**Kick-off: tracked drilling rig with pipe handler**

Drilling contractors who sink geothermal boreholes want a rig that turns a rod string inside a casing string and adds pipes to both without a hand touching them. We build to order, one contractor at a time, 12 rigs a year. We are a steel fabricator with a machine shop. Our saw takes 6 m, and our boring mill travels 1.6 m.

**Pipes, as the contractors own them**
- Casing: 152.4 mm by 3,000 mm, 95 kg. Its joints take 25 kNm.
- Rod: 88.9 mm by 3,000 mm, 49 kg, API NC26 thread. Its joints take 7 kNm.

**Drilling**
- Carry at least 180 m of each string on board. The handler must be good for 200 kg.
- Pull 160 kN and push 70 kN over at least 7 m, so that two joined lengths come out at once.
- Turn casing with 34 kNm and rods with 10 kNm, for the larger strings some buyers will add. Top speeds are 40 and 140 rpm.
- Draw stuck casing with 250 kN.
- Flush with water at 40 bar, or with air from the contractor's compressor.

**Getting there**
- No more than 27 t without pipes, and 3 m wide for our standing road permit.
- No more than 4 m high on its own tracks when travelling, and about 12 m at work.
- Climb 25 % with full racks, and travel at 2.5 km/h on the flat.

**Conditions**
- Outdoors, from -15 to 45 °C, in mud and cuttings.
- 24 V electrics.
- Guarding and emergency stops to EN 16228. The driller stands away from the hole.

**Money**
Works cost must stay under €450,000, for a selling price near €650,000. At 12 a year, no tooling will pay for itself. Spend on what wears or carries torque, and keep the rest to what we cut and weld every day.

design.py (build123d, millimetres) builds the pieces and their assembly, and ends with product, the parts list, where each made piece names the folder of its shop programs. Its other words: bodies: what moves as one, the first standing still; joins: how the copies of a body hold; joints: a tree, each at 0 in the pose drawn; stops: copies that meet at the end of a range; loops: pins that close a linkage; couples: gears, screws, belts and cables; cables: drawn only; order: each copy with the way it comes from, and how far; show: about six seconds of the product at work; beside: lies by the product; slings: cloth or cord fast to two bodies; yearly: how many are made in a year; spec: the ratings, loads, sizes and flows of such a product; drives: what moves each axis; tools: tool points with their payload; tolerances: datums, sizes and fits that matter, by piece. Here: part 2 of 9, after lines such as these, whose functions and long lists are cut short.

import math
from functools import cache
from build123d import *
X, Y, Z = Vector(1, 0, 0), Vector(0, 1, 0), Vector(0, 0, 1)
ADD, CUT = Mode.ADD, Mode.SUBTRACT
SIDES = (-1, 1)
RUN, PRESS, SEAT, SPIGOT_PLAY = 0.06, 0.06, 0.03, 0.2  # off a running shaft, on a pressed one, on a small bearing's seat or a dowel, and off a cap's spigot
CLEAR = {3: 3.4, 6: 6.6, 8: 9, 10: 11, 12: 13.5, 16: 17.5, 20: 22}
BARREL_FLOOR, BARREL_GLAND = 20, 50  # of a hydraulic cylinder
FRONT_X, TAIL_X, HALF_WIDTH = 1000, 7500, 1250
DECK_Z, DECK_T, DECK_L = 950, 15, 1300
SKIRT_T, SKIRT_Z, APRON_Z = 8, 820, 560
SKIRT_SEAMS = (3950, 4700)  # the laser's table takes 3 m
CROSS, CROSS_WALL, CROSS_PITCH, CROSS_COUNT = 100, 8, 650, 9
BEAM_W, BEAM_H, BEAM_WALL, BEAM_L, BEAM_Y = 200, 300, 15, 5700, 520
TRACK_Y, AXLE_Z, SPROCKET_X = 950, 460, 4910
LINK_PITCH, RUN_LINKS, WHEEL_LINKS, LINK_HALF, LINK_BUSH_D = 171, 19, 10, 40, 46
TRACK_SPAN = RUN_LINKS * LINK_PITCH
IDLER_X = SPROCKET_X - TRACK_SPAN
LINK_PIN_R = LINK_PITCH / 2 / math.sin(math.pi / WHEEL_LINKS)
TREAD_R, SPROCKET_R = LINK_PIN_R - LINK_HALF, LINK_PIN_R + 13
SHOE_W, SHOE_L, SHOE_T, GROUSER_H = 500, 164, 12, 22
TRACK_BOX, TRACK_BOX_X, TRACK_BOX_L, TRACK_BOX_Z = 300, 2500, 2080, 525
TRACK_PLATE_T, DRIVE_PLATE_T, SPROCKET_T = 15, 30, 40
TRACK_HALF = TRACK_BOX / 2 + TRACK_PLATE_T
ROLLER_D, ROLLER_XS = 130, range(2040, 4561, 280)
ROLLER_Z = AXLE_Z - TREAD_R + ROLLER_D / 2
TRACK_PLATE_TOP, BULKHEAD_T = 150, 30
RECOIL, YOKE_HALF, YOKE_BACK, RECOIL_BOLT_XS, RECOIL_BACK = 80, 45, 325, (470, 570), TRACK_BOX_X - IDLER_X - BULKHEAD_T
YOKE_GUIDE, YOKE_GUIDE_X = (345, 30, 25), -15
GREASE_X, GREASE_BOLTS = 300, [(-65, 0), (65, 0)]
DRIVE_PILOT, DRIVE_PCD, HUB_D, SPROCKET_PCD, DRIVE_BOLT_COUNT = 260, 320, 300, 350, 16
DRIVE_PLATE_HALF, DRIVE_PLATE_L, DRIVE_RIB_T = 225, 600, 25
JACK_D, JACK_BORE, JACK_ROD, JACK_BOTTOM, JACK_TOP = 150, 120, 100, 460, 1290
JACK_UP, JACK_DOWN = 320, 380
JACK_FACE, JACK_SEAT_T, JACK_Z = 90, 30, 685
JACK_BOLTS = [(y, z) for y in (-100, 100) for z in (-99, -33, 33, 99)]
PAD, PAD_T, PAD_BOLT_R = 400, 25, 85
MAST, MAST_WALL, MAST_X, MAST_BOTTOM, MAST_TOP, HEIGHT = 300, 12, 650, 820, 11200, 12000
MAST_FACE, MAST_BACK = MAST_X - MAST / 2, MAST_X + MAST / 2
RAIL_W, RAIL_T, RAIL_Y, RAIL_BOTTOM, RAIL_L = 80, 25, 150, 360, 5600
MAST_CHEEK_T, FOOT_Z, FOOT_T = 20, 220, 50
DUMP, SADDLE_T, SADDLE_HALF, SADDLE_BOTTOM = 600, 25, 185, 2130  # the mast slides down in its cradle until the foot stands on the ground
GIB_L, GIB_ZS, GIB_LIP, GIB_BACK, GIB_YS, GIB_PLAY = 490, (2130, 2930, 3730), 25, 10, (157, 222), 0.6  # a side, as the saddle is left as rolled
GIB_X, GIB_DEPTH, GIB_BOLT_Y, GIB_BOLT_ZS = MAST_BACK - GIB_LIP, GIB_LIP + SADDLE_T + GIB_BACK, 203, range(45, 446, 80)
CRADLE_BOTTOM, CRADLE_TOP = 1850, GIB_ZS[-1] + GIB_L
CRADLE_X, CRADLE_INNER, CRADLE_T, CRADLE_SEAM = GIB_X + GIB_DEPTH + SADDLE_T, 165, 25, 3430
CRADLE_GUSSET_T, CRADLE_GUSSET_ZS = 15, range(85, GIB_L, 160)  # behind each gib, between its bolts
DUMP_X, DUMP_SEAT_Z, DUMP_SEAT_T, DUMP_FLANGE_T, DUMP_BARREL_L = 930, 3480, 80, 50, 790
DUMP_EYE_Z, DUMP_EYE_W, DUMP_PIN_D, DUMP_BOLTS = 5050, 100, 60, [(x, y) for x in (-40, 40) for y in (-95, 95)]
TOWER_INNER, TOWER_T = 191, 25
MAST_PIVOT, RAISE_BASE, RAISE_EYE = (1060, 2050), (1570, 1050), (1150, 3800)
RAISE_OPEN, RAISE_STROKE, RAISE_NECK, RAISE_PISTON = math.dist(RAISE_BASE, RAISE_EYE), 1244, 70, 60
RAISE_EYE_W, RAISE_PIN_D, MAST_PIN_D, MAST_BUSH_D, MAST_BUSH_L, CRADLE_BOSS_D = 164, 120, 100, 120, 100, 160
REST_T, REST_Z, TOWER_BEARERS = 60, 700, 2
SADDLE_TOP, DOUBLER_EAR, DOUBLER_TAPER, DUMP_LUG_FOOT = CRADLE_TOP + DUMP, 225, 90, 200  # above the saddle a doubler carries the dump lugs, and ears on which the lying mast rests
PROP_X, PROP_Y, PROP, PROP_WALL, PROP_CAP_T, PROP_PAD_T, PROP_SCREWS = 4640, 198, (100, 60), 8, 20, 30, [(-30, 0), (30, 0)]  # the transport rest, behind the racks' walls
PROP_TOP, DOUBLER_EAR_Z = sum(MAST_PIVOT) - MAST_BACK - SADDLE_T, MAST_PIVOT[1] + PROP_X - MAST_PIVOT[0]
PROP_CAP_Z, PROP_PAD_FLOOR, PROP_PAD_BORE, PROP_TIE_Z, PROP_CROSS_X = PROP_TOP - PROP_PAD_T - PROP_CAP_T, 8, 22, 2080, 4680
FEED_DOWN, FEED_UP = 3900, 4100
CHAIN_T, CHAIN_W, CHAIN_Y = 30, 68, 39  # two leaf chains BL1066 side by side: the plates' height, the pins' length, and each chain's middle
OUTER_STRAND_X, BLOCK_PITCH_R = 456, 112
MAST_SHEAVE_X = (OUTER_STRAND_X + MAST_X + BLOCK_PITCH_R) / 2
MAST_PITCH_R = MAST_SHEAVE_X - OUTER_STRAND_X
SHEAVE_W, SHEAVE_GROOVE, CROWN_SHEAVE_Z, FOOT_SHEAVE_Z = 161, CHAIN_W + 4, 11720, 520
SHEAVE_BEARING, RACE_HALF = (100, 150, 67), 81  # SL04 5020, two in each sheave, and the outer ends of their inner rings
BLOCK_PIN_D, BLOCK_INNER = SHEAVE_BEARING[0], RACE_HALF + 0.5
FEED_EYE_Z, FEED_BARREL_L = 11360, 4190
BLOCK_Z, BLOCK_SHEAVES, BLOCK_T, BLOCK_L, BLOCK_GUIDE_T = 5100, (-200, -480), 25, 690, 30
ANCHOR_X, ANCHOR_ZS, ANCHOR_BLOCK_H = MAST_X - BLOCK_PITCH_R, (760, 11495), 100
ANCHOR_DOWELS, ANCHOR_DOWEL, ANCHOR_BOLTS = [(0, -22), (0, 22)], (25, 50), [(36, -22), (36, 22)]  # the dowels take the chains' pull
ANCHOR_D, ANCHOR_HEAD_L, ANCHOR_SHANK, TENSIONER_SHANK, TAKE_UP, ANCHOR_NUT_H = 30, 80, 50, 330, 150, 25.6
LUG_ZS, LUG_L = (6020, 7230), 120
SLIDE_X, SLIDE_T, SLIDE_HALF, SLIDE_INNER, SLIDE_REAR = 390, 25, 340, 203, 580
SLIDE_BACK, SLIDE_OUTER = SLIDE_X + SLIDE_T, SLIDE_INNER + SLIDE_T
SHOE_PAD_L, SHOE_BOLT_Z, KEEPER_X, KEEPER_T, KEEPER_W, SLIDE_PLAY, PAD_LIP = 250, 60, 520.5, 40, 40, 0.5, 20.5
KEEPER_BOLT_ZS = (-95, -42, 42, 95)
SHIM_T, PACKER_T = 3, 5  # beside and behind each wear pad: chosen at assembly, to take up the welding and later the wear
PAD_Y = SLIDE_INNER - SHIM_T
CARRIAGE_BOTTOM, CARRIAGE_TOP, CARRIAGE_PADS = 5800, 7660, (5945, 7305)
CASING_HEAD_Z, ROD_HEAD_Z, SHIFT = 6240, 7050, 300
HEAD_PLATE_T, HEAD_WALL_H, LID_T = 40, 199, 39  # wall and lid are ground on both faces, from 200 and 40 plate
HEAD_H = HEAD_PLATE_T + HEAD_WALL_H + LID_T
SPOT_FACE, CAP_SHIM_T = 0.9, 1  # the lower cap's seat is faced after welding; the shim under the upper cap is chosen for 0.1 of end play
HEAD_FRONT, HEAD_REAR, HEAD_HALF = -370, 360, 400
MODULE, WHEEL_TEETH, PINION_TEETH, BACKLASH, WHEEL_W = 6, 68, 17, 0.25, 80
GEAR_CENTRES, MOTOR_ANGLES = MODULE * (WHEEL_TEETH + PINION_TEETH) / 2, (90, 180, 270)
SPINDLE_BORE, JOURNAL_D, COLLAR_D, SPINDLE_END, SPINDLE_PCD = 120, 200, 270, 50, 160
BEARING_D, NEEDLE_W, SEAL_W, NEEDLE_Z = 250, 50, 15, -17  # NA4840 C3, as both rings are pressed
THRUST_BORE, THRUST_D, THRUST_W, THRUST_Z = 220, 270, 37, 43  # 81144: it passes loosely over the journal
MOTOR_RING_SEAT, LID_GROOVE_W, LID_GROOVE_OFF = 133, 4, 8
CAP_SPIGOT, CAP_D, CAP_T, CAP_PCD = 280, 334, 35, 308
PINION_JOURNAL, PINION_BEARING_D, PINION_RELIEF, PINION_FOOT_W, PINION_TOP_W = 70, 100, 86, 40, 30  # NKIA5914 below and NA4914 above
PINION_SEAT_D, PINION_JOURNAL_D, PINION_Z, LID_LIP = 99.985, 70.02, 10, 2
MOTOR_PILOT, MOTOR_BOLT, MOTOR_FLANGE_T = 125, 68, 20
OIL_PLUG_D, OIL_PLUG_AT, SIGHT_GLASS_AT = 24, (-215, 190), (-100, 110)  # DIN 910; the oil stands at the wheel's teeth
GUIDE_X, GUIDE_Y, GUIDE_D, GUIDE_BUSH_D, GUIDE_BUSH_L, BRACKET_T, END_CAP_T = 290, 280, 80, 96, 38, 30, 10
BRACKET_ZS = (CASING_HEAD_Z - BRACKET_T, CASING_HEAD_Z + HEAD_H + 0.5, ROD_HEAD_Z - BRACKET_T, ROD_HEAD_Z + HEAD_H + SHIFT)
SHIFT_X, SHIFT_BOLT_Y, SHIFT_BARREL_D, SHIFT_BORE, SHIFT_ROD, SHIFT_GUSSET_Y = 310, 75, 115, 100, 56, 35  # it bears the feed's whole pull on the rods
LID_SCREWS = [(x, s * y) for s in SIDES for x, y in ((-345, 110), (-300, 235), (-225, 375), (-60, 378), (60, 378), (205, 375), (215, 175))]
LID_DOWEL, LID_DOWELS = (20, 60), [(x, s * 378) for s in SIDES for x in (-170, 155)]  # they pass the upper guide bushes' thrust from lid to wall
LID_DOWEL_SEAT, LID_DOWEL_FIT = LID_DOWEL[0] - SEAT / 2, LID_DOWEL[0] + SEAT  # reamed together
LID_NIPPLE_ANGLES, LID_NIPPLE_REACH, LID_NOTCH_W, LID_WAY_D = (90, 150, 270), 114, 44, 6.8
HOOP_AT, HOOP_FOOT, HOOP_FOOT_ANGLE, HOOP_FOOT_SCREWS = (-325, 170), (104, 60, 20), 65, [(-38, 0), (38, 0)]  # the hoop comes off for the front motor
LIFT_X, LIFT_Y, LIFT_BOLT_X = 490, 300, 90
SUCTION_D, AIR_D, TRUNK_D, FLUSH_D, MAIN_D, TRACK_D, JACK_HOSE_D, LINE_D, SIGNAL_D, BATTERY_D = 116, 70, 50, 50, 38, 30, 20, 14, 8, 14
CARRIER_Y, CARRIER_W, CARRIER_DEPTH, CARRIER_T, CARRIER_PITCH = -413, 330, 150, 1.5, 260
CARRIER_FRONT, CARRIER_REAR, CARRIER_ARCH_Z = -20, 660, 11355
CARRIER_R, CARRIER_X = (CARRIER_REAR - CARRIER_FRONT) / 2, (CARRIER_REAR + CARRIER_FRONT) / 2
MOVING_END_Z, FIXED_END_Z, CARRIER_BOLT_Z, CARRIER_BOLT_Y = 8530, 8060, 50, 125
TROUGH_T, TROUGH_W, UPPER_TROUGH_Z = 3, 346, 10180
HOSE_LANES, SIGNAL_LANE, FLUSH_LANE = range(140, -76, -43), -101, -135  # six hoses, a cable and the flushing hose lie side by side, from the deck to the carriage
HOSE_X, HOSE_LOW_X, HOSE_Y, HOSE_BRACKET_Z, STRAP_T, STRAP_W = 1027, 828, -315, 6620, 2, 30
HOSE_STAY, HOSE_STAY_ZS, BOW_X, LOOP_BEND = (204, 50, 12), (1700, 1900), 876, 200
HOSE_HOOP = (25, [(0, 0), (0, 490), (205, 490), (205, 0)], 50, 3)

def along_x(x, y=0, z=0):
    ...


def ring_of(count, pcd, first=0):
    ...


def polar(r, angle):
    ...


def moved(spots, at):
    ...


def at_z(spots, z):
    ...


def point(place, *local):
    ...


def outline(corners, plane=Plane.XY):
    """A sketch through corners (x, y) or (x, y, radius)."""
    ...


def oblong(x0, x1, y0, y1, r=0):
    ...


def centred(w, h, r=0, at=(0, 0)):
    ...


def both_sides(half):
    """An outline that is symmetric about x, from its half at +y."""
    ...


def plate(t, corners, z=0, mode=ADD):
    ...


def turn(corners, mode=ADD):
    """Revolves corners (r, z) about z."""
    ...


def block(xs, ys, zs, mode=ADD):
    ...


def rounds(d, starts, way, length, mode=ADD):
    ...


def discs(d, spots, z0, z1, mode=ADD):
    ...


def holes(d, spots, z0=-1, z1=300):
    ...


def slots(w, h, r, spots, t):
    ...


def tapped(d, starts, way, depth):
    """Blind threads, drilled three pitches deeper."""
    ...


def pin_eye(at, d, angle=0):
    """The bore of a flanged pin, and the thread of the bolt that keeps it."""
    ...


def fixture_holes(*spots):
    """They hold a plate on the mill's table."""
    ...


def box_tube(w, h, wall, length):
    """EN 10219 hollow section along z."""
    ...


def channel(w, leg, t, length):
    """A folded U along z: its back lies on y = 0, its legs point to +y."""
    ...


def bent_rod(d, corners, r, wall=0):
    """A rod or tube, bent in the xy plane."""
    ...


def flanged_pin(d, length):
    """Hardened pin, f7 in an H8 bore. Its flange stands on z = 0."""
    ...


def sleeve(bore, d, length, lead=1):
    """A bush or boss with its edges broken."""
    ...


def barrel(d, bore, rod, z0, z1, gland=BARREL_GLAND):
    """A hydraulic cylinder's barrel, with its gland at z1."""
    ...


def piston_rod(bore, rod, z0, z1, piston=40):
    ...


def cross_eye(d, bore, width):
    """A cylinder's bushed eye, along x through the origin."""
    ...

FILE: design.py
def make_rear_skirt():
    with BuildPart() as p:
        length, low, high = TAIL_X - SKIRT_SEAMS[1], APRON_Z + 10 - DECK_Z, SKIRT_Z - DECK_Z
        plate(SKIRT_T, [(0, 0), (0, high), (570, high, 20), (770, low, 20), (1790, low, 20), (2350, high + 10, 20), (length, -40), (length, 0)])
        slots(22, 160, 10, [(1390 + 38 * k, -190) for k in range(11)], SKIRT_T)  # vent
    return p.part


# ---------------------------------------------------------------- tracks


def make_track_box():
    with BuildPart() as p:
        box_tube(TRACK_BOX, TRACK_BOX, BEAM_WALL, TRACK_BOX_L)
    return p.part


def make_track_plate():  # from the idler's axis
    with BuildPart() as p:
        end = TRACK_SPAN - 320
        plate(TRACK_PLATE_T, [(-20, -120, 30), (80, -215, 30), (end, -215, 10), (end, TRACK_PLATE_TOP, 10), (80, TRACK_PLATE_TOP, 30), (-20, 100, 30)])
        holes(CLEAR[20], [(x - IDLER_X, ROLLER_Z - AXLE_Z) for x in ROLLER_XS] + [(x, 0) for x in RECOIL_BOLT_XS])
        slots(120, 40, 15, [(x - IDLER_X + ROLLER_XS.step / 2, -165) for x in ROLLER_XS[:-1]], TRACK_PLATE_T)  # mud leaves between the rollers
        slots(90, 70, 15, [(GREASE_X, 0)], TRACK_PLATE_T)  # the grease gun reaches the tensioner here
        holes(8, moved(GREASE_BOLTS, (GREASE_X, 0)))
    return p.part


def make_grease_cover():
    with BuildPart() as p:
        plate(5, centred(160, 100, 15))
        holes(CLEAR[8], GREASE_BOLTS)
    return p.part


def make_yoke_guide():
    with BuildPart() as p:
        plate(YOKE_GUIDE[0], centred(*YOKE_GUIDE[:0:-1]))
    return p.part


def make_track_bulkhead():
    with BuildPart() as p:
        plate(BULKHEAD_T, centred(TRACK_BOX, TRACK_BOX, 10))
    return p.part


def make_recoil_roof():  # ties the track plates over the spring
    with BuildPart() as p:
        plate(TRACK_PLATE_T, oblong(-470, 0, -TRACK_HALF, TRACK_HALF, 5))
    return p.part


DRIVE_BOLTS, SPROCKET_BOLTS = (ring_of(DRIVE_BOLT_COUNT, pcd, 180 / DRIVE_BOLT_COUNT) for pcd in (DRIVE_PCD, SPROCKET_PCD))


def make_drive_plate():
    with BuildPart() as p:
        plate(DRIVE_PLATE_T, both_sides([(-DRIVE_PLATE_L, DRIVE_PLATE_HALF, 10), (DRIVE_PLATE_HALF, DRIVE_PLATE_HALF, 200)]))
        holes(DRIVE_PILOT + 1, [(0, 0)])
        holes(CLEAR[16], DRIVE_BOLTS)
        holes(50, [(ROLLER_XS[-1] - SPROCKET_X, ROLLER_Z - AXLE_Z)])  # for the socket on the last roller's bolt
    return p.part


def make_drive_rib():
    with BuildPart() as p:
        plate(DRIVE_RIB_T, [(20 - DRIVE_PLATE_L, 0), (20, 0), (20, 30), (-120, 120, 40), (-380, 120, 40), (20 - DRIVE_PLATE_L, 30)])
    return p.part


def make_chain_skid():
    with BuildPart() as p:
        plate(20, centred(400, 160, 20))
    return p.part


def make_sprocket():
    with BuildPart() as p:
        discs(2 * SPROCKET_R, [(0, 0)], 0, SPROCKET_T)
        holes(62, ring_of(2 * WHEEL_LINKS, 2 * LINK_PIN_R + 62 - LINK_BUSH_D - 0.1))
        holes(HUB_D + 2, [(0, 0)])
        holes(CLEAR[16], SPROCKET_BOLTS)
    return p.part


def chain_places(shift):
    """Places round the chain, a pitch apart, with y pointing outward. The origin is the sprocket's axis."""
    half = [Pos(-LINK_PITCH * (k + 1 - shift), 0) for k in range(RUN_LINKS)] + [Rot(0, 0, -360 / WHEEL_LINKS * (k + shift)) for k in range(WHEEL_LINKS // 2)]
    return half + [Pos(-TRACK_SPAN, 0) * Rot(0, 0, 180) * place for place in half]


def make_track_chain():  # links and triple grouser shoes as one piece, the bushes as a band on the sprocket's teeth
    with BuildPart() as p:
        top = LINK_PIN_R + LINK_HALF
        for r, half, mode in ((top + 2, 70, ADD), (TREAD_R, 70, CUT), (SPROCKET_R + 0.05, 35, CUT)):
            with BuildSketch():
                with Locations((-TRACK_SPAN / 2, 0)):
                    SlotCenterToCenter(TRACK_SPAN, 2 * r)
            extrude(amount=half, both=True, mode=mode)
        discs(LINK_BUSH_D, [tuple(point(place, 0, LINK_PIN_R))[:2] for place in chain_places(0)], 66, 73)  # the pins' ends
        discs(LINK_BUSH_D, [tuple(point(place, 0, LINK_PIN_R))[:2] for place in chain_places(0)], -73, -66)
        ribs = [(x + dx, top + SHOE_T + dy) for x in (60, 0, -60) for dx, dy in ((12, 0), (7, GROUSER_H), (-7, GROUSER_H), (-12, 0))]
        shoe = outline([(-SHOE_L / 2, top - 1), (SHOE_L / 2, top - 1), (SHOE_L / 2, top + SHOE_T), *ribs, (-SHOE_L / 2, top + SHOE_T)])
        extrude([(Pos(0, 0, -SHOE_W / 2) * place * shoe).face() for place in chain_places(0.5)], amount=SHOE_W, dir=Z)
    return p.part


def make_track_roller():
    with BuildPart() as p:
        r, half = ROLLER_D / 2, TRACK_BOX / 2
        side = [(r, 75), (r + 15, 78), (r + 15, 92), (40, 100), (40, half), (10, half), (10, half - 40), (0, half - 40)]
        turn([(x, -z) for x, z in reversed(side)] + side)
    return p.part


def make_idler_yoke():  # slide blocks, axle and fork; its rod is the grease cylinder, drawn where the chain is tight
    with BuildPart() as p:
        for s in SIDES:
            block((-50, 250), (-YOKE_HALF, YOKE_HALF), (s * 100, s * (TRACK_BOX / 2 - SLIDE_PLAY)))
            block((250, YOKE_BACK), (-YOKE_HALF, YOKE_HALF), (s * 100, s * 130))
        discs(70, [(0, 0)], -110, 110)
        block((275, YOKE_BACK), (-YOKE_HALF, YOKE_HALF), (-130, 130))
        discs(12, [(GREASE_X, 0)], -142, 142)
        rounds(70, [(YOKE_BACK, 0, 0)], X, 235)
        rounds(90, [(YOKE_BACK + 215, 0, 0)], X, 20)
    return p.part


def make_recoil_unit():  # the spring, preloaded in its cage
    with BuildPart() as p:
        front, half = YOKE_BACK + RECOIL, TRACK_BOX / 2
        rounds(140, [(front, 0, 0)], X, RECOIL_BACK - front)
        rounds(190, [(front + 35 + 55 * k, 0, 0) for k in range(6)], X, 38)
        rounds(170, [(RECOIL_BACK - 30, 0, 0)], X, 30)
        block((front, front + 25), (-YOKE_HALF, YOKE_HALF), (-half, half))
        for s in SIDES:
            block((front, RECOIL_BOLT_XS[1] + 40), (-YOKE_HALF, YOKE_HALF), (s * 105, s * half))
            rounds(20, [(x, 0, s * half) for x in RECOIL_BOLT_XS], -s * Z, 40, CUT)
        rounds(70.2, [(front, 0, 0)], X, 140, CUT)
        rounds(90.2, [(YOKE_BACK + 215, 0, 0)], X, RECOIL + 20, CUT)
    return p.part


def make_idler_wheel():
    with BuildPart() as p:
        side = [(TREAD_R + 14, 28), (TREAD_R - 0.1, 32), (TREAD_R - 0.1, 72), (TREAD_R - 35, 72), (TREAD_R - 45, 25), (85, 25), (70, 99), (35.1, 99)]
        turn([(x, -z) for x, z in reversed(side)] + side)
    return p.part


def make_travel_motor():  # z points outward from the track's middle
    with BuildPart() as p:
        face = -TRACK_HALF
        turn([(0, face - 135), (85, face - 135), (100, face - 110), (100, face - 30), (DRIVE_PILOT / 2, face - 30), (DRIVE_PILOT / 2, face), (180, face), (180, face + 30),
              (100, face + 30), (100, 100), (0, 100)])
        holes(16, DRIVE_BOLTS, face, face + 30)
    return p.part


def make_travel_hub():
    with BuildPart() as p:
        r, face = HUB_D / 2, -SPROCKET_T / 2
        turn([(100.1, -133), (r, -133), (r, face - 30), (200, face - 30), (200, face), (r, face), (r, 160), (r - 8, 170), (95, 170), (90, 185), (0, 185), (0, 100.2), (100.1, 100.2)])
        holes(16, SPROCKET_BOLTS, face - 30, face)
        discs(20, ring_of(8, 240), 170, 180)
    return p.part


def make_lashing_ring():
    with BuildPart() as p:
        plate(24, centred(130, 190, 55, (0, -80)), 14)
        plate(24, centred(80, 140, 32, (0, -80)), 14, CUT)
        block((-35, 35), (-20, 30), (0, 46))
    return p.part


# ---------------------------------------------------------------- jacks


def make_jack_seat():
    with BuildPart() as p:
        plate(JACK_SEAT_T, centred(250, 250, 10))
        holes(20, JACK_BOLTS)
    return p.part


def make_jack_barrel():  # z points down from the middle of its flange
    with BuildPart() as p:
        block((JACK_FACE - 20, JACK_FACE), (-125, 125), (-125, 125))
        block((JACK_BORE / 2 + 2, JACK_FACE), (-45, 45), (-125, 125))
        block((-JACK_D / 2 - 28, -JACK_BORE / 2 - 2), (-35, 35), (-225, -75))  # the lock valve, and its pipe to the head
        discs(LINE_D, [(-JACK_D / 2 - 14, 0)], JACK_Z - JACK_TOP + 45, -225)
        block((-JACK_D / 2 - 25, -JACK_BORE / 2 - 2), (-15, 15), (JACK_Z - JACK_TOP + 20, JACK_Z - JACK_TOP + 50))
        barrel(JACK_D, JACK_BORE, JACK_ROD, JACK_Z - JACK_TOP, JACK_Z - JACK_BOTTOM)
        rounds(CLEAR[20], [(JACK_FACE - 20, y, z) for y, z in JACK_BOLTS], X, 20, CUT)
    return p.part


def make_jack_ram():  # with its ball foot
    with BuildPart() as p:
        end = JACK_Z - PAD_T
        piston_rod(JACK_BORE, JACK_ROD, JACK_Z - JACK_TOP + 20 + JACK_UP, end - 80, 60)
        turn([(0, end - 110), (62, end - 110), (68, end - 15), (100, end - 15), (100, end), (0, end)])
        holes(CLEAR[12], ring_of(2, 2 * PAD_BOLT_R, 90), end - 15, end)
    return p.part


def make_jack_pad():
    with BuildPart() as p:
        plate(PAD_T, centred(PAD, PAD, 30))
        holes(12, ring_of(2, 2 * PAD_BOLT_R, 90))
    return p.part


# ---------------------------------------------------------------- tower and cradle, from the mast's pivot

def from_pivot(x, z):
    return x - MAST_PIVOT[0], z - MAST_PIVOT[1]


def make_tower_plate():
    with BuildPart() as p:
        heel, deck = from_pivot(FRONT_X + TOWER_BEARERS * CROSS_PITCH, DECK_Z)
        plate(TOWER_T, [(-50, deck), (heel, deck), (heel, deck + 100, 30), (470, deck + 440, 300), (110, 110, 95), (-110, 110, 95), (-110, -250, 100), (-50, -450, 100)])
        pin_eye((0, 0), MAST_PIN_D)
        pin_eye(from_pivot(*RAISE_BASE), RAISE_PIN_D)
    return p.part


def make_mast_rest():  # it steadies the raised mast's foot; ground at assembly to just touch when the pistons stand on their glands
    with BuildPart() as p:
        plate(REST_T, [(0, -100), (FRONT_X - MAST_BACK, -130), (FRONT_X - MAST_BACK, 200), (0, 100)])
    return p.part


def make_tower_web():  # with a hand hole to the mast's hoses
    with BuildPart() as p:
        plate(20, oblong(-TOWER_INNER, TOWER_INNER, 0, 700))
        plate(20, centred(260, 220, 60, (0, 330)), mode=CUT)
    return p.part


def make_hose_stay():
    with BuildPart() as p:
        plate(HOSE_STAY[2], [(0, -HOSE_STAY[1] / 2), (HOSE_STAY[0], -HOSE_STAY[1] / 2, 10), (HOSE_STAY[0], HOSE_STAY[1] / 2, 10), (0, HOSE_STAY[1] / 2)])
    return p.part


def make_transport_post():
    with BuildPart() as p:
        box_tube(*PROP, PROP_WALL, PROP_CAP_Z - DECK_Z)
    return p.part


def make_transport_tie():  # under the mast's hoses
    with BuildPart() as p:
        box_tube(PROP[1], PROP[0], PROP_WALL, 2 * PROP_Y - PROP[1])
    return p.part


def make_transport_cap():
    with BuildPart() as p:
        plate(PROP_CAP_T, centred(*PROP, 8))
        holes(8, PROP_SCREWS)
    return p.part


def make_transport_pad():  # the screws' heads lie below its face
    with BuildPart() as p:
        plate(PROP_PAD_T, centred(*PROP))
        holes(CLEAR[8], PROP_SCREWS)
        holes(PROP_PAD_BORE, PROP_SCREWS, PROP_PAD_FLOOR)
    return p.part


GIB_BOLTS = [(s * GIB_BOLT_Y, z + step - CRADLE_BOTTOM) for s in SIDES for z in GIB_ZS for step in GIB_BOLT_ZS]


def make_cradle_base():
    with BuildPart() as p:
        plate(SADDLE_T, oblong(-GIB_YS[1], GIB_YS[1], 0, CRADLE_TOP - CRADLE_BOTTOM, 5))
        holes(16, GIB_BOLTS)
    return p.part


def make_dump_gib():  # x along the mast from its middle, y from its back to its lip, z inward from its outer side
    with BuildPart() as p:
        w = GIB_YS[1] - GIB_YS[0]
        block((-GIB_L / 2, GIB_L / 2), (0, GIB_DEPTH), (0, w))
        block((-GIB_L / 2, GIB_L / 2), (GIB_BACK - GIB_PLAY, GIB_BACK + SADDLE_T + GIB_PLAY), (GIB_YS[1] - SADDLE_HALF - GIB_PLAY, w), CUT)
        rounds(CLEAR[16], [(z - GIB_L / 2, 0, GIB_YS[1] - GIB_BOLT_Y) for z in GIB_BOLT_ZS], Y, GIB_DEPTH, CUT)
    return p.part


def make_dump_seat():  # from the cylinder's axis
    with BuildPart() as p:
        plate(DUMP_SEAT_T, oblong(CRADLE_X - DUMP_X, DUMP_X - CRADLE_X, -CRADLE_INNER, CRADLE_INNER))
        tapped(16, at_z(DUMP_BOLTS, DUMP_SEAT_T), -Z, 48)
    return p.part


def make_dump_barrel():
    with BuildPart() as p:
        plate(DUMP_FLANGE_T, centred(130, 240, 15))
        holes(110, [(0, 0)], 20)
        barrel(130, 110, 60, 0, DUMP_BARREL_L)
        holes(CLEAR[16], DUMP_BOLTS)
    return p.part


def make_dump_rod():
    with BuildPart() as p:
        piston_rod(110, 60, DUMP_SEAT_Z + 20 + DUMP - DUMP_EYE_Z, -45, DUMP_BARREL_L - 70 - DUMP)
        cross_eye(120, DUMP_PIN_D, DUMP_EYE_W)
    return p.part


def make_dump_lug():  # from the cylinder's eye; its long foot stands on the doubler, and its nose carries a hose strap
    with BuildPart() as p:
        foot, nose = MAST_BACK + SADDLE_T - DUMP_X, HOSE_X - FLUSH_D / 2 - STRAP_T - DUMP_X
        plate(BLOCK_T, both_sides([(foot, DUMP_LUG_FOOT), (foot + 15, DUMP_LUG_FOOT), (nose, 75, 50)]))
        pin_eye((0, 0), DUMP_PIN_D, 180)
        fixture_holes((-70, -120), (-70, 120))
    return p.part


def make_dump_pin():
    with BuildPart() as p:
        flanged_pin(DUMP_PIN_D, DUMP_EYE_W + 1 + 2 * BLOCK_T)
    return p.part


def make_cradle_cheek():
    with BuildPart() as p:
        (front, low), top = from_pivot(CRADLE_X, CRADLE_BOTTOM + 20), CRADLE_SEAM - MAST_PIVOT[1]
        plate(CRADLE_T, [(front, low), (125, low, 110), (125, 120, 100), (0, 420, 200), (0, top), (front, top)])
        holes(CRADLE_BOSS_D + 0.4, [(0, 0)])
    return p.part


def make_raise_lug():  # the cheek's upper end is a plate of its own, as the mill travels 1.6 m
    with BuildPart() as p:
        (front, low), top, eye = from_pivot(CRADLE_X, CRADLE_SEAM), CRADLE_TOP - MAST_PIVOT[1] - 20, from_pivot(*RAISE_EYE)
        plate(CRADLE_T, [(front, low), (0, low), (0, eye[1] - 310, 100), (eye[0] + 120, eye[1] - 100, 80), (eye[0] + 120, eye[1] + 90, 80), (0, eye[1] + 290, 80), (0, top, 20), (front, top)])
        pin_eye(eye, RAISE_PIN_D)
        fixture_holes((-100, eye[1]))
    return p.part


def make_cradle_gusset():  # from the corner between base and cheek
    with BuildPart() as p:
        reach = GIB_YS[1] - CRADLE_INNER - CRADLE_T
        plate(CRADLE_GUSSET_T, [(0, 0), (38, 0), (38, 8), (8, reach), (0, reach)])
    return p.part


def make_cradle_rib():
    with BuildPart() as p:
        plate(20, oblong(0, 110, -CRADLE_INNER, CRADLE_INNER))
    return p.part


def make_cradle_boss():
    with BuildPart() as p:
        length, r, seat, bore = 2 * (CRADLE_INNER + CRADLE_T), CRADLE_BOSS_D / 2, MAST_BUSH_D / 2, MAST_PIN_D / 2 + 3
        end = [(bore, MAST_BUSH_L), (seat, MAST_BUSH_L), (seat, 1), (seat + 1, 0), (r - 1, 0), (r, 1)]
        turn(end + [(x, length - z) for x, z in reversed(end)])
    return p.part


def make_mast_bush():
    with BuildPart() as p:
        sleeve(MAST_PIN_D, MAST_BUSH_D + PRESS, MAST_BUSH_L)
    return p.part


def make_mast_pin():
    with BuildPart() as p:
        flanged_pin(MAST_PIN_D, 2 * (TOWER_INNER + TOWER_T))
    return p.part


def make_raise_base_pin():
    with BuildPart() as p:
        flanged_pin(RAISE_PIN_D, 2 * (TOWER_INNER + TOWER_T))
    return p.part


def make_raise_rod_pin():
    with BuildPart() as p:
        flanged_pin(RAISE_PIN_D, 2 * (CRADLE_INNER + CRADLE_T))
    return p.part


def make_raise_barrel():
    with BuildPart() as p:
        barrel(162, 140, 90, RAISE_NECK, RAISE_NECK + BARREL_FLOOR + RAISE_STROKE + RAISE_PISTON + BARREL_GLAND)
        cross_eye(180, RAISE_PIN_D, RAISE_EYE_W)
    return p.part


def make_raise_rod():  # its piston stands on the gland
    with BuildPart() as p:
        piston_rod(140, 90, RAISE_NECK + BARREL_FLOOR + RAISE_STROKE - RAISE_OPEN, -RAISE_NECK, RAISE_PISTON)
        cross_eye(180, RAISE_PIN_D, RAISE_EYE_W)
    return p.part


# ---------------------------------------------------------------- mast and feed


def make_mast_tube():  # two lengths, as the saw takes 6 m
    with BuildPart() as p:
        box_tube(MAST, MAST, MAST_WALL, (MAST_TOP - MAST_BOTTOM) / 2)
    return p.part


def make_mast_rail():  # bright drawn flat h11, left bare and greased; the two lengths are ground flush where they meet
    with BuildPart() as p:
        plate(RAIL_L, centred(RAIL_T, RAIL_W))
    return p.part


def make_mast_saddle():  # its edges run in the cradle's gibs, and are left bare
    with BuildPart() as p:
        plate(SADDLE_T, oblong(-SADDLE_HALF, SADDLE_HALF, 0, SADDLE_TOP - SADDLE_BOTTOM, 5))
    return p.part


def make_mast_doubler():  # from the saddle's end, to which it is butt-welded; its edges are welded into the tube's corners
    with BuildPart() as p:
        low, high = (DOUBLER_EAR_Z - SADDLE_TOP + s * PROP[0] for s in SIDES)
        half = [(MAST / 2, 0), (MAST / 2, low - DOUBLER_TAPER, 60), (DOUBLER_EAR, low, 30), (DOUBLER_EAR, high, 30), (MAST / 2 - 30, high + DOUBLER_TAPER, 30)]
        plate(SADDLE_T, half + [(-y, *rest) for y, *rest in reversed(half)])
    return p.part


CROWN_BOLT_XS, CROWN_NOSE = (-300, 50), -390
LAMP_BOLTS, LAMP_ZS, SENSOR_Z, LAMP_X = [(0, -22), (0, 22)], (11660, 11080), 9550, 875


def anchor_holes(z):
    holes(CLEAR[16], moved(ANCHOR_BOLTS, (ANCHOR_X - MAST_X, z)))
    holes(ANCHOR_DOWEL[0] + SEAT, moved(ANCHOR_DOWELS, (ANCHOR_X - MAST_X, z)))


def make_crown_cheek():  # from the top of the mast's tube
    with BuildPart() as p:
        top = HEIGHT - MAST_TOP - 10
        plate(MAST_CHEEK_T, [(-MAST / 2, 0), (MAST / 2, 0), (MAST / 2, top - 150), (MAST / 2 - 50, top), (CROWN_NOSE, top), (CROWN_NOSE - 130, top - 120, 20), (CROWN_NOSE - 130, top - 205, 20),
                             (-MAST / 2, top - 205, 15)])
        pin_eye((MAST_SHEAVE_X - MAST_X, CROWN_SHEAVE_Z - MAST_TOP), MAST_PIN_D)
        pin_eye((0, FEED_EYE_Z - MAST_TOP), MAST_PIN_D)
        anchor_holes(ANCHOR_ZS[1] - MAST_TOP)
        holes(25, [(x, top - 60) for x in (-100, 40)])  # for shackles
        tapped(8, [(x, top, MAST_CHEEK_T / 2) for x in CROWN_BOLT_XS], -Y, 18)
    return p.part


def make_crown_back():
    with BuildPart() as p:
        plate(12, oblong(-MAST / 2, MAST / 2, 0, 620))
        plate(12, centred(200, 110, 20, (0, 68)), mode=CUT)
    return p.part


def make_crown_cover():
    with BuildPart() as p:
        plate(10, oblong(CROWN_NOSE, MAST / 2 - 50, -MAST / 2 - 8, MAST / 2 + 8, 8))
        holes(CLEAR[8], [(x, s * (MAST - MAST_CHEEK_T) / 2) for x in CROWN_BOLT_XS for s in SIDES])
    return p.part


def make_foot_cheek():  # from the bottom of the mast's tube
    with BuildPart() as p:
        plate(MAST_CHEEK_T, oblong(-MAST / 2, MAST / 2, FOOT_Z + FOOT_T - MAST_BOTTOM, 0))
        pin_eye((MAST_SHEAVE_X - MAST_X, FOOT_SHEAVE_Z - MAST_BOTTOM), MAST_PIN_D)
        anchor_holes(ANCHOR_ZS[0] - MAST_BOTTOM)
        fixture_holes((100, -450), (100, -80))
    return p.part


LIFT_BOLTS = [(LIFT_X + x, s * LIFT_Y) for s in SIDES for x in (-LIFT_BOLT_X, LIFT_BOLT_X)]


def make_mast_foot():
    with BuildPart() as p:
        plate(FOOT_T, oblong(-290, 170, -380, 380, 30))
        holes(16, moved(LIFT_BOLTS, (-MAST_X, 0)))
    return p.part


def make_feed_stop():
    with BuildPart() as p:
        plate(40, oblong(0, 42, 0, 50, 3))
    return p.part


def make_chain_guide():  # from the mast's face; a pair keeps the slack strand from whipping onto the rails
    with BuildPart() as p:
        plate(SLIDE_T, both_sides([(0, 45), (-55, 25, 10)]))
    return p.part


def sheave(pitch_r):
    """A groove for each chain, and a bearing's seat on each side of a shoulder."""
    r, rim, seat, deep = pitch_r - CHAIN_T / 2, pitch_r + 8, (SHEAVE_BEARING[1] - SEAT) / 2, SHEAVE_BEARING[2] - 1
    outer, inner = (SHEAVE_W - SHEAVE_GROOVE) / 2 - CHAIN_Y, (SHEAVE_W + SHEAVE_GROOVE) / 2 - CHAIN_Y
    half = [(seat - 5, deep), (seat, deep), (seat, 1), (seat + 1, 0), (rim, 0), (rim, outer), (r, outer), (r, inner), (rim, inner)]
    turn(half + [(x, SHEAVE_W - z) for x, z in reversed(half)])


def make_race(bore, d, width, outer=False, proud=0):
    """A ring of a roller bearing that also takes thrust; the rollers are drawn as a rib on the inner ring"""
    with BuildPart() as p:
        a, b, mid = bore / 2, d / 2, (bore + d) / 4 - 2
        if outer:
            turn([(b, proud), (b, width - proud), (mid + 0.1, width - proud), (mid + 0.1, width - 7.9), (mid + 4.1, width - 7.9), (mid + 4.1, 7.9), (mid + 0.1, 7.9), (mid + 0.1, proud)])
        else:
            turn([(a, 0), (mid, 0), (mid, 8), (mid + 4, 8), (mid + 4, width - 8), (mid, width - 8), (mid, width), (a, width)])
    return p.part


def make_mast_sheave():
    with BuildPart() as p:
        sheave(MAST_PITCH_R)
    return p.part


def make_block_sheave():
    with BuildPart() as p:
        sheave(BLOCK_PITCH_R)
    return p.part


def make_sheave_spacer():
    with BuildPart() as p:
        sleeve(MAST_PIN_D + 0.5, MAST_BUSH_D, MAST / 2 - MAST_CHEEK_T - BLOCK_INNER)
    return p.part


def make_sheave_pin():
    with BuildPart() as p:
        flanged_pin(MAST_PIN_D, MAST)
    return p.part

def make_anchor_block():  # from between the chains
    with BuildPart() as p:
        half = MAST / 2 - MAST_CHEEK_T
        block((MAST_FACE - ANCHOR_X, MAST_FACE - ANCHOR_X + ANCHOR_BLOCK_H), (-half, half), (-ANCHOR_BLOCK_H / 2, ANCHOR_BLOCK_H / 2))
        tapped(ANCHOR_D, [(0, s * CHAIN_Y, ANCHOR_BLOCK_H / 2) for s in SIDES], -Z, ANCHOR_SHANK + 8)
        for s in SIDES:
            tapped(16, [(x, s * half, z) for x, z in ANCHOR_BOLTS], -s * Y, 30)
            rounds(ANCHOR_DOWEL[0] - SEAT, [(x, s * half, z) for x, z in ANCHOR_DOWELS], -s * Y, ANCHOR_DOWEL[1] - MAST_CHEEK_T + 4, CUT)
    return p.part


def leaf_chain_end(shank):
    """The comb that takes the chain's last pin stands on z = 0."""
    discs(ANCHOR_D, [(0, 0)], -shank, 0)
    block((-16, 16), (-CHAIN_W / 2, CHAIN_W / 2), (0, ANCHOR_HEAD_L))
    for y in (-20, 0, 20):
        block((-16, 16), (y - 5, y + 5), (40, ANCHOR_HEAD_L), CUT)


def make_chain_anchor():
    with BuildPart() as p:
        leaf_chain_end(ANCHOR_SHANK)
    return p.part


def make_chain_tensioner():
    with BuildPart() as p:
        leaf_chain_end(TENSIONER_SHANK)
    return p.part


def make_block_pin():
    with BuildPart() as p:
        flanged_pin(BLOCK_PIN_D, 2 * (BLOCK_INNER + BLOCK_T))
    return p.part


def make_block_plate():
    with BuildPart() as p:
        half = MAST / 2 - MAST_WALL - 3
        plate(BLOCK_T, [(-80, 75, 30), (-half, -90, 30), (-half, -BLOCK_L, 10), (half, -BLOCK_L, 10), (half, -90, 30), (80, 75, 30)])
        for z in (0, *BLOCK_SHEAVES):
            pin_eye((0, z), BLOCK_PIN_D)
    return p.part


def mast_slider(z, turned=False):
    """A plate that runs in the mast's tube and lets the chains by. It passes between the crown's cheeks."""
    x, y, notch = MAST / 2 - MAST_WALL - 3, MAST / 2 - MAST_CHEEK_T - 1, BLOCK_PITCH_R - 22
    clear = CHAIN_Y + CHAIN_W / 2 + 7
    corners = both_sides([(-notch, clear, 5), (-x, clear, 5), (-x, y, 20), (x, y, 20), (x, clear, 5), (notch, clear, 5)])
    plate(BLOCK_GUIDE_T, [(b, a, r) for a, b, r in corners] if turned else corners, z)


def make_block_guide():
    with BuildPart() as p:
        mast_slider(0)
    return p.part


def make_feed_barrel():  # z points down from its eye; the flange at its gland keeps it from buckling
    with BuildPart() as p:
        mast_slider(FEED_BARREL_L - BLOCK_GUIDE_T, turned=True)
        holes(170, [(0, 0)], 0, FEED_BARREL_L)
        barrel(178, 150, 110, 60, FEED_BARREL_L, 40)
        cross_eye(150, MAST_PIN_D, MAST - 2 * MAST_CHEEK_T - 1)
    return p.part


def make_feed_rod():
    with BuildPart() as p:
        piston_rod(150, 110, 82 + FEED_DOWN / 2 - (FEED_EYE_Z - BLOCK_Z), -70, 66)
        discs(110, [(0, 0)], -70, -45)
        cross_eye(150, BLOCK_PIN_D, 2 * RACE_HALF)
    return p.part


def make_hose_bracket():  # from the mast's side
    with BuildPart() as p:
        back, reach = HOSE_LOW_X - FLUSH_D / 2 - STRAP_T - MAST_X, HOSE_Y - 160 + MAST / 2
        plate(12, [(-30, 0), (back - 30, reach, 10), (back, reach), (back, 0)])
    return p.part


def make_hose_strap():  # round the hoses, from the flushing hose's axis
    with BuildPart() as p:
        span = HOSE_LANES[0] - FLUSH_LANE - (FLUSH_D - MAIN_D) / 2
        for d, mode in ((FLUSH_D + 2 * STRAP_T, ADD), (FLUSH_D, CUT)):
            with BuildSketch():
                with Locations((0, span / 2)):
                    SlotCenterToCenter(span, d, rotation=90)
            extrude(amount=STRAP_W / 2, both=True, mode=mode)
    return p.part


def make_lamp_bracket():
    with BuildPart() as p:
        plate(10, oblong(-135, 35, -40, 40, 8))
        holes(CLEAR[8], LAMP_BOLTS)
    return p.part


def make_work_lamp():
    with BuildPart() as p:
        block((-30, 30), (-35, 35), (0, 25))
        plate(75, centred(120, 110, 18), 25)
        holes(8, LAMP_BOLTS, 0, 15)
    return p.part


def make_inclinometer():
    with BuildPart() as p:
        plate(45, centred(70, 90, 8))
        holes(8, LAMP_BOLTS, 0, 15)
    return p.part


# ---------------------------------------------------------------- hose carrier

CARRIER_BOLTS = [(s * CARRIER_BOLT_Y, CARRIER_BOLT_Z) for s in SIDES]
ARCH_LINKS, SEAM_W, SEAM_DEPTH = 8, 4, 0.6
BULKHEAD_PLATE_T, COUPLING_L = 8, 75


def make_hose_carrier():  # drawn in side view from the middle of its arch; its links as two thin bands with cross bars
    with BuildPart() as p:
        inner, outer, w, t = CARRIER_R - CARRIER_DEPTH / 2, CARRIER_R + CARRIER_DEPTH / 2, CARRIER_W / 2, CARRIER_T
        front, rear = MOVING_END_Z - CARRIER_ARCH_Z, FIXED_END_Z - CARRIER_ARCH_Z
        band = [(-outer, front), (-inner, front), (-inner, inner, inner), (inner, inner, inner), (inner, rear), (outer, rear), (outer, outer, outer), (-outer, outer, outer)]
        plate(t, band, -w)
        plate(t, band, w - t)
        bars = [Pos(0, -CARRIER_PITCH * k) * Rot(0, 0, a) for a, end in ((0, rear), (180, front)) for k in range(1, int(-end / CARRIER_PITCH))]
        with Locations(*bars, *(Rot(0, 0, 36 * k) for k in range(6))):
            with Locations((inner + t, 0), (outer - t, 0)):
                Box(t, 50, CARRIER_W - t)
        with BuildSketch(mode=Mode.PRIVATE) as seam:  # the round end of each link's plate
            SlotArc(CenterArc((CARRIER_R, -60), 85, 25, 130), SEAM_W)
        links = [Pos(0, -CARRIER_PITCH / 2 * k) * Rot(0, 0, a) for a, end in ((0, rear), (180, front)) for k in range(1, int(-2 * end / CARRIER_PITCH))]
        links += [Rot(0, 0, 180 * k / ARCH_LINKS) for k in range(ARCH_LINKS + 1)]
        extrude([(Pos(0, 0, z) * link * seam.sketch).face() for link in links for z in (-w, w - SEAM_DEPTH)], amount=SEAM_DEPTH, dir=Z, mode=CUT)
        for s, end in ((-1, front), (1, rear)):
            block((s * (outer - t), s * outer), (end, end + 2 * CARRIER_BOLT_Z), (-w, w))
            rounds(CLEAR[8], [(s * (outer - 5), end + z, y) for y, z in CARRIER_BOLTS], s * X, 10, CUT)
    return p.part


def make_lower_trough():
    with BuildPart() as p:
        channel(TROUGH_W, 95, TROUGH_T, 1180)
        rounds(CLEAR[8], [(x, 0, z) for x, z in CARRIER_BOLTS], Y, TROUGH_T, CUT)
    return p.part


def make_upper_trough():
    with BuildPart() as p:
        channel(TROUGH_W, 95, TROUGH_T, 770)
    return p.part


def make_hose_guide():
    with BuildPart() as p:
        channel(TROUGH_W, CARRIER_DEPTH, TROUGH_T, 1060)
        extrude(outline(oblong(-95, 95, 30, 290, 20), Plane.XZ), amount=TROUGH_T, dir=Y, mode=CUT)  # the spanner reaches the couplings here
        rounds(CLEAR[8], [(x, 0, z) for x, z in CARRIER_BOLTS], Y, TROUGH_T, CUT)
    return p.part


def make_hose_bulkhead():  # under the end of a trough, with a coupling for each hose; the couplings as plain sleeves
    with BuildPart() as p:
        plate(BULKHEAD_PLATE_T, centred(CARRIER_DEPTH + 2 * TROUGH_T, TROUGH_W, 5), -BULKHEAD_PLATE_T)
        for d, lanes in ((MAIN_D, HOSE_LANES), (FLUSH_D, [FLUSH_LANE])):
            discs(d + 4, [(0, lane) for lane in lanes], -COUPLING_L, COUPLING_L)
            holes(d + 1, [(0, lane) for lane in lanes], -COUPLING_L)
        holes(SIGNAL_D + 0.5, [(0, SIGNAL_LANE)], -COUPLING_L)
    return p.part


def make_trough_stay():
    with BuildPart() as p:
        plate(20, oblong(0, -CARRIER_Y - TROUGH_W / 2 - MAST / 2, -100, 100))
    return p.part


def make_guide_cheek():
    with BuildPart() as p:
        plate(5, oblong(0, 250, 0, 300, 15))
    return p.part


def make_guide_upright():  # from the top of the carriage's side
    with BuildPart() as p:
        plate(12, [(10, -220), (150, -220), (150, 290, 200), (-215, 1120, 40), (-490, 1120, 10), (-490, 880, 10), (-330, 880, 60), (10, 120, 200)])
    return p.part


# ---------------------------------------------------------------- carriage

HEAD_VALVE_BOLTS, HEAD_VALVE_AT = [(0, -125), (0, 125)], (460, 5945)
POT_BOLTS, POT_BOLT_Z = [(y, z) for y in (-55, 55) for z in (-60, 60)], 5895


def shoe_bolts(pads, bottom):
    return [z + s * SHOE_BOLT_Z - bottom for z in pads for s in SIDES]


def keeper_bolts(pads, bottom):
    return [(KEEPER_X - SLIDE_BACK, z + step - bottom) for z in pads for step in KEEPER_BOLT_ZS]


def make_carriage_plate():
    with BuildPart() as p:
        plate(SLIDE_T, oblong(-SLIDE_HALF, SLIDE_HALF, 0, CARRIAGE_TOP - CARRIAGE_BOTTOM, 10))
        holes(CLEAR[12], [(s * RAIL_Y, z) for s in SIDES for z in shoe_bolts(CARRIAGE_PADS, CARRIAGE_BOTTOM)])
        holes(16, moved(POT_BOLTS, (0, POT_BOLT_Z - CARRIAGE_BOTTOM)))
        slots(140, 90, 20, [(j * 115, z - s * 110 - CARRIAGE_BOTTOM) for s, z in zip(SIDES, LUG_ZS) for j in SIDES], SLIDE_T)  # for the spanner on the chains' nuts
    return p.part


def make_carriage_side():
    with BuildPart() as p:
        plate(SLIDE_T, oblong(0, SLIDE_REAR - SLIDE_BACK, 0, CARRIAGE_TOP - CARRIAGE_BOTTOM))
        holes(CLEAR[16], keeper_bolts(CARRIAGE_PADS, CARRIAGE_BOTTOM))
        holes(12, moved(HEAD_VALVE_BOLTS, (HEAD_VALVE_AT[0] - SLIDE_BACK, HEAD_VALVE_AT[1] - CARRIAGE_BOTTOM)))
    return p.part


def make_chain_lug():  # from between the chains
    with BuildPart() as p:
        plate(LUG_L, oblong(SLIDE_BACK - OUTER_STRAND_X, SLIDE_BACK - OUTER_STRAND_X + 80, -75, 75), -LUG_L / 2)
        holes(ANCHOR_D + 1, [(0, s * CHAIN_Y) for s in SIDES], -LUG_L)
    return p.part


def make_bracket_gusset():
    with BuildPart() as p:
        plate(SLIDE_T, [(0, 0), (-150, 0), (-150, -25), (-25, -150), (0, -150)])
    return p.part


def make_shift_gusset():  # under the shift cylinder's base, in the notch of the casing head
    with BuildPart() as p:
        plate(SLIDE_T, [(0, 0), (-115, 0), (-115, -25), (-20, -220), (0, -220)])
    return p.part


def make_head_bracket():  # from the drill axis
    with BuildPart() as p:
        plate(BRACKET_T, both_sides([(SLIDE_X, SLIDE_HALF), (232, SLIDE_HALF, 50), (232, 200, 30), (262, 150, 30), (262, 30), (SHIFT_X + 30, 30, 25)]))
        holes(GUIDE_D + 0.1, [(GUIDE_X, s * GUIDE_Y) for s in SIDES])
        holes(16, [(SHIFT_X, s * SHIFT_BOLT_Y) for s in SIDES])
        fixture_holes((345, -180), (345, 180))
    return p.part


def make_wear_pad():  # z points from the slide's plate to the rail, y outward
    with BuildPart() as p:
        face = MAST_FACE - RAIL_T - SLIDE_BACK - PACKER_T - SLIDE_PLAY
        block((-SHOE_PAD_L / 2, SHOE_PAD_L / 2), (-RAIL_W / 2, PAD_Y - RAIL_Y), (0, face + PAD_LIP))
        block((-SHOE_PAD_L / 2, SHOE_PAD_L / 2), (-RAIL_W / 2, RAIL_W / 2 + SLIDE_PLAY), (face, face + PAD_LIP), CUT)
        tapped(12, [(s * SHOE_BOLT_Z, 0, 0) for s in SIDES], Z, 34)
    return p.part


def make_pad_packer():
    with BuildPart() as p:
        plate(PACKER_T, oblong(-SHOE_PAD_L / 2, SHOE_PAD_L / 2, -RAIL_W / 2, PAD_Y - RAIL_Y, 3))
        holes(CLEAR[12], [(s * SHOE_BOLT_Z, 0) for s in SIDES])
    return p.part


def make_pad_shim():
    with BuildPart() as p:
        plate(SHIM_T, oblong(SLIDE_BACK + 10 - KEEPER_X, KEEPER_T / 2, -SHOE_PAD_L / 2, SHOE_PAD_L / 2, 3))
        holes(CLEAR[16], [(0, z) for z in KEEPER_BOLT_ZS])
    return p.part


def make_keeper():
    with BuildPart() as p:
        plate(SHOE_PAD_L, oblong(-KEEPER_T / 2, KEEPER_T / 2, 0, KEEPER_W), -SHOE_PAD_L / 2)
        rounds(16, [(0, 0, z) for z in KEEPER_BOLT_ZS], Y, KEEPER_W, CUT)
    return p.part


GUIDE_ROD_L = BRACKET_ZS[3] + BRACKET_T - BRACKET_ZS[0]


def make_guide_rod():
    with BuildPart() as p:
        discs(GUIDE_D, [(0, 0)], 0, GUIDE_ROD_L)
        tapped(16, [(0, 0, 0)], Z, 30)
        tapped(16, [(0, 0, GUIDE_ROD_L)], -Z, 30)
    return p.part


def make_end_cap():
    with BuildPart() as p:
        discs(100, [(0, 0)], 0, END_CAP_T)
        holes(CLEAR[16], [(0, 0)])
    return p.part


def make_hose_shelf():
    with BuildPart() as p:
        plate(12, [(SLIDE_BACK, -SLIDE_OUTER), (SLIDE_BACK, -SLIDE_HALF - 2), (230, -SLIDE_HALF - 2), (230, -450, 15), (570, -450, 15), (570, -SLIDE_OUTER)])
    return p.part


def make_shelf_gusset():
    with BuildPart() as p:
        plate(12, [(0, 0), (0, -380), (30, -380), (215, -30), (215, 0)])
    return p.part


def make_hose_hoop():
    with BuildPart() as p:
        bent_rod(*HOSE_HOOP)
    return p.part


def make_head_valve_block():
    with BuildPart() as p:
        block((-25, 25), (-142, 142), (0, 15))
        block((-25, 30), (-100, 100), (15, 40))
        block((-40, 100), (-100, 100), (40, 170))
        rounds(45, [(x, -100, 110) for x in (-5, 65)], -Y, 50)
        holes(CLEAR[12], HEAD_VALVE_BOLTS, 0, 15)
    return p.part


SHIFT_BASE_Z = BRACKET_ZS[1] + BRACKET_T


def make_shift_barrel():
    with BuildPart() as p:
        plate(15, centred(120, 184, 10))
        barrel(SHIFT_BARREL_D, SHIFT_BORE, SHIFT_ROD, 0, 440)
        holes(CLEAR[16], [(0, s * SHIFT_BOLT_Y) for s in SIDES])
    return p.part


def make_shift_rod():
    with BuildPart() as p:
        end = ROD_HEAD_Z - SHIFT_BASE_Z
        piston_rod(SHIFT_BORE, SHIFT_ROD, BARREL_FLOOR, end, 70)
        holes(20, [(0, 0)], end - 40, end)
    return p.part


# ---------------------------------------------------------------- rotary heads, from the underside of the housing

MOTOR_SEATS = [polar(GEAR_CENTRES, a) for a in MOTOR_ANGLES]
MOTOR_BOLTS = [(x, y) for x in (-MOTOR_BOLT, MOTOR_BOLT) for y in (-MOTOR_BOLT, MOTOR_BOLT)]
GUIDE_SEATS = [(GUIDE_X, s * GUIDE_Y) for s in SIDES]
CAP_SCREWS, ADAPTER_SCREWS, ADAPTER_DOWELS = ring_of(6, CAP_PCD), ring_of(8, SPINDLE_PCD), ring_of(8, SPINDLE_PCD, 22.5)
SPINDLE_SCREWS, ROD_DOWELS = ADAPTER_SCREWS[1::2], ADAPTER_DOWELS[::2]  # the rod's flange, with a third of the torque, uses every second one
HEAD_OUTLINE = [(HEAD_FRONT, 150, 30), (-255, HEAD_HALF, 20), (245, HEAD_HALF, 20), (HEAD_REAR, 335, 30)]
HEAD_FIXTURE = [(-348, 0), (-120, 378), (110, -378)]  # over the wall, so that no oil gets out
HEAD_NOTCH = [(HEAD_REAR, 215, 20), (262, 130, 30)]
HEAD_CAVITY = both_sides([(-325, 80, 40), (-200, 352, 40), (170, 352, 40), (170, 160, 40), (218, 90, 40)])
COLLAR_Z, WHEEL_Z = THRUST_Z + THRUST_W, (HEAD_H - WHEEL_W) / 2
NEEDLE_TOP, SPOT_FACE_D, BORE_LEAD = NEEDLE_Z + NEEDLE_W, CAP_D + 6, 1.5
PINION_TOP_Z = HEAD_H - LID_T + LID_LIP
PINION_L, PINION_SEAT, PINION_RELIEF_BORE, PINION_W = PINION_TOP_Z + PINION_TOP_W - PINION_Z, 80, 56, WHEEL_W + 10
PINION_FACE = (HEAD_H - PINION_W) / 2 - PINION_Z
LID_NOTCHES = [Pos(*seat) * Rot(0, 0, a) * Pos(LID_NIPPLE_REACH, 0) for seat, a in zip(MOTOR_SEATS, LID_NIPPLE_ANGLES)]
LID_NIPPLES = [notch * along_x(0, 0, LID_LIP + PINION_TOP_W / 2) for notch in LID_NOTCHES]
HOOP_FEET = [Pos(HOOP_AT[0], s * HOOP_AT[1]) * Rot(0, 0, s * HOOP_FOOT_ANGLE) for s in SIDES]


def cap_seat(z, way):
    """The bore for a cap that comes in at z, with a lead-in for its O-ring."""
    r = CAP_SPIGOT / 2
    turn([(0, z), (r + BORE_LEAD, z), (r, z + way * BORE_LEAD), (r, z + way * HEAD_PLATE_T), (0, z + way * HEAD_PLATE_T)], CUT)
    tapped(12, at_z(CAP_SCREWS, z), way * Z, 28)


def make_head_base():
    with BuildPart() as p:
        plate(HEAD_PLATE_T, both_sides(HEAD_OUTLINE))
        holes(SPOT_FACE_D, [(0, 0)], 0, SPOT_FACE)
        cap_seat(SPOT_FACE, 1)
        holes(GUIDE_BUSH_D, GUIDE_SEATS)
        holes(PINION_SEAT_D, MOTOR_SEATS, PINION_Z)
        holes(PINION_RELIEF, MOTOR_SEATS, PINION_Z - 2)
        holes(OIL_PLUG_D, [OIL_PLUG_AT])
        holes(CLEAR[20], [(SHIFT_X, 0)])
        fixture_holes(*HEAD_FIXTURE)
    return p.part


def make_head_wall():
    with BuildPart() as p:
        plate(HEAD_WALL_H, both_sides(HEAD_OUTLINE[:2] + [(245, HEAD_HALF, 20), (245, 200, 30), HEAD_NOTCH[1]]))
        plate(HEAD_WALL_H, HEAD_CAVITY, mode=CUT)
        rounds(OIL_PLUG_D, [(SIGHT_GLASS_AT[0], HEAD_HALF, SIGHT_GLASS_AT[1] - HEAD_PLATE_T)], -Y, 60, CUT)
        tapped(12, [(x, y, HEAD_WALL_H) for x, y in LID_SCREWS], -Z, 24)
        holes(LID_DOWEL_SEAT, LID_DOWELS, HEAD_WALL_H - LID_DOWEL[1] / 2 - 8)
    return p.part


def lid_seal_line(out=0):
    return outline(HEAD_CAVITY).wire().offset_2d(LID_GROOVE_OFF + out)
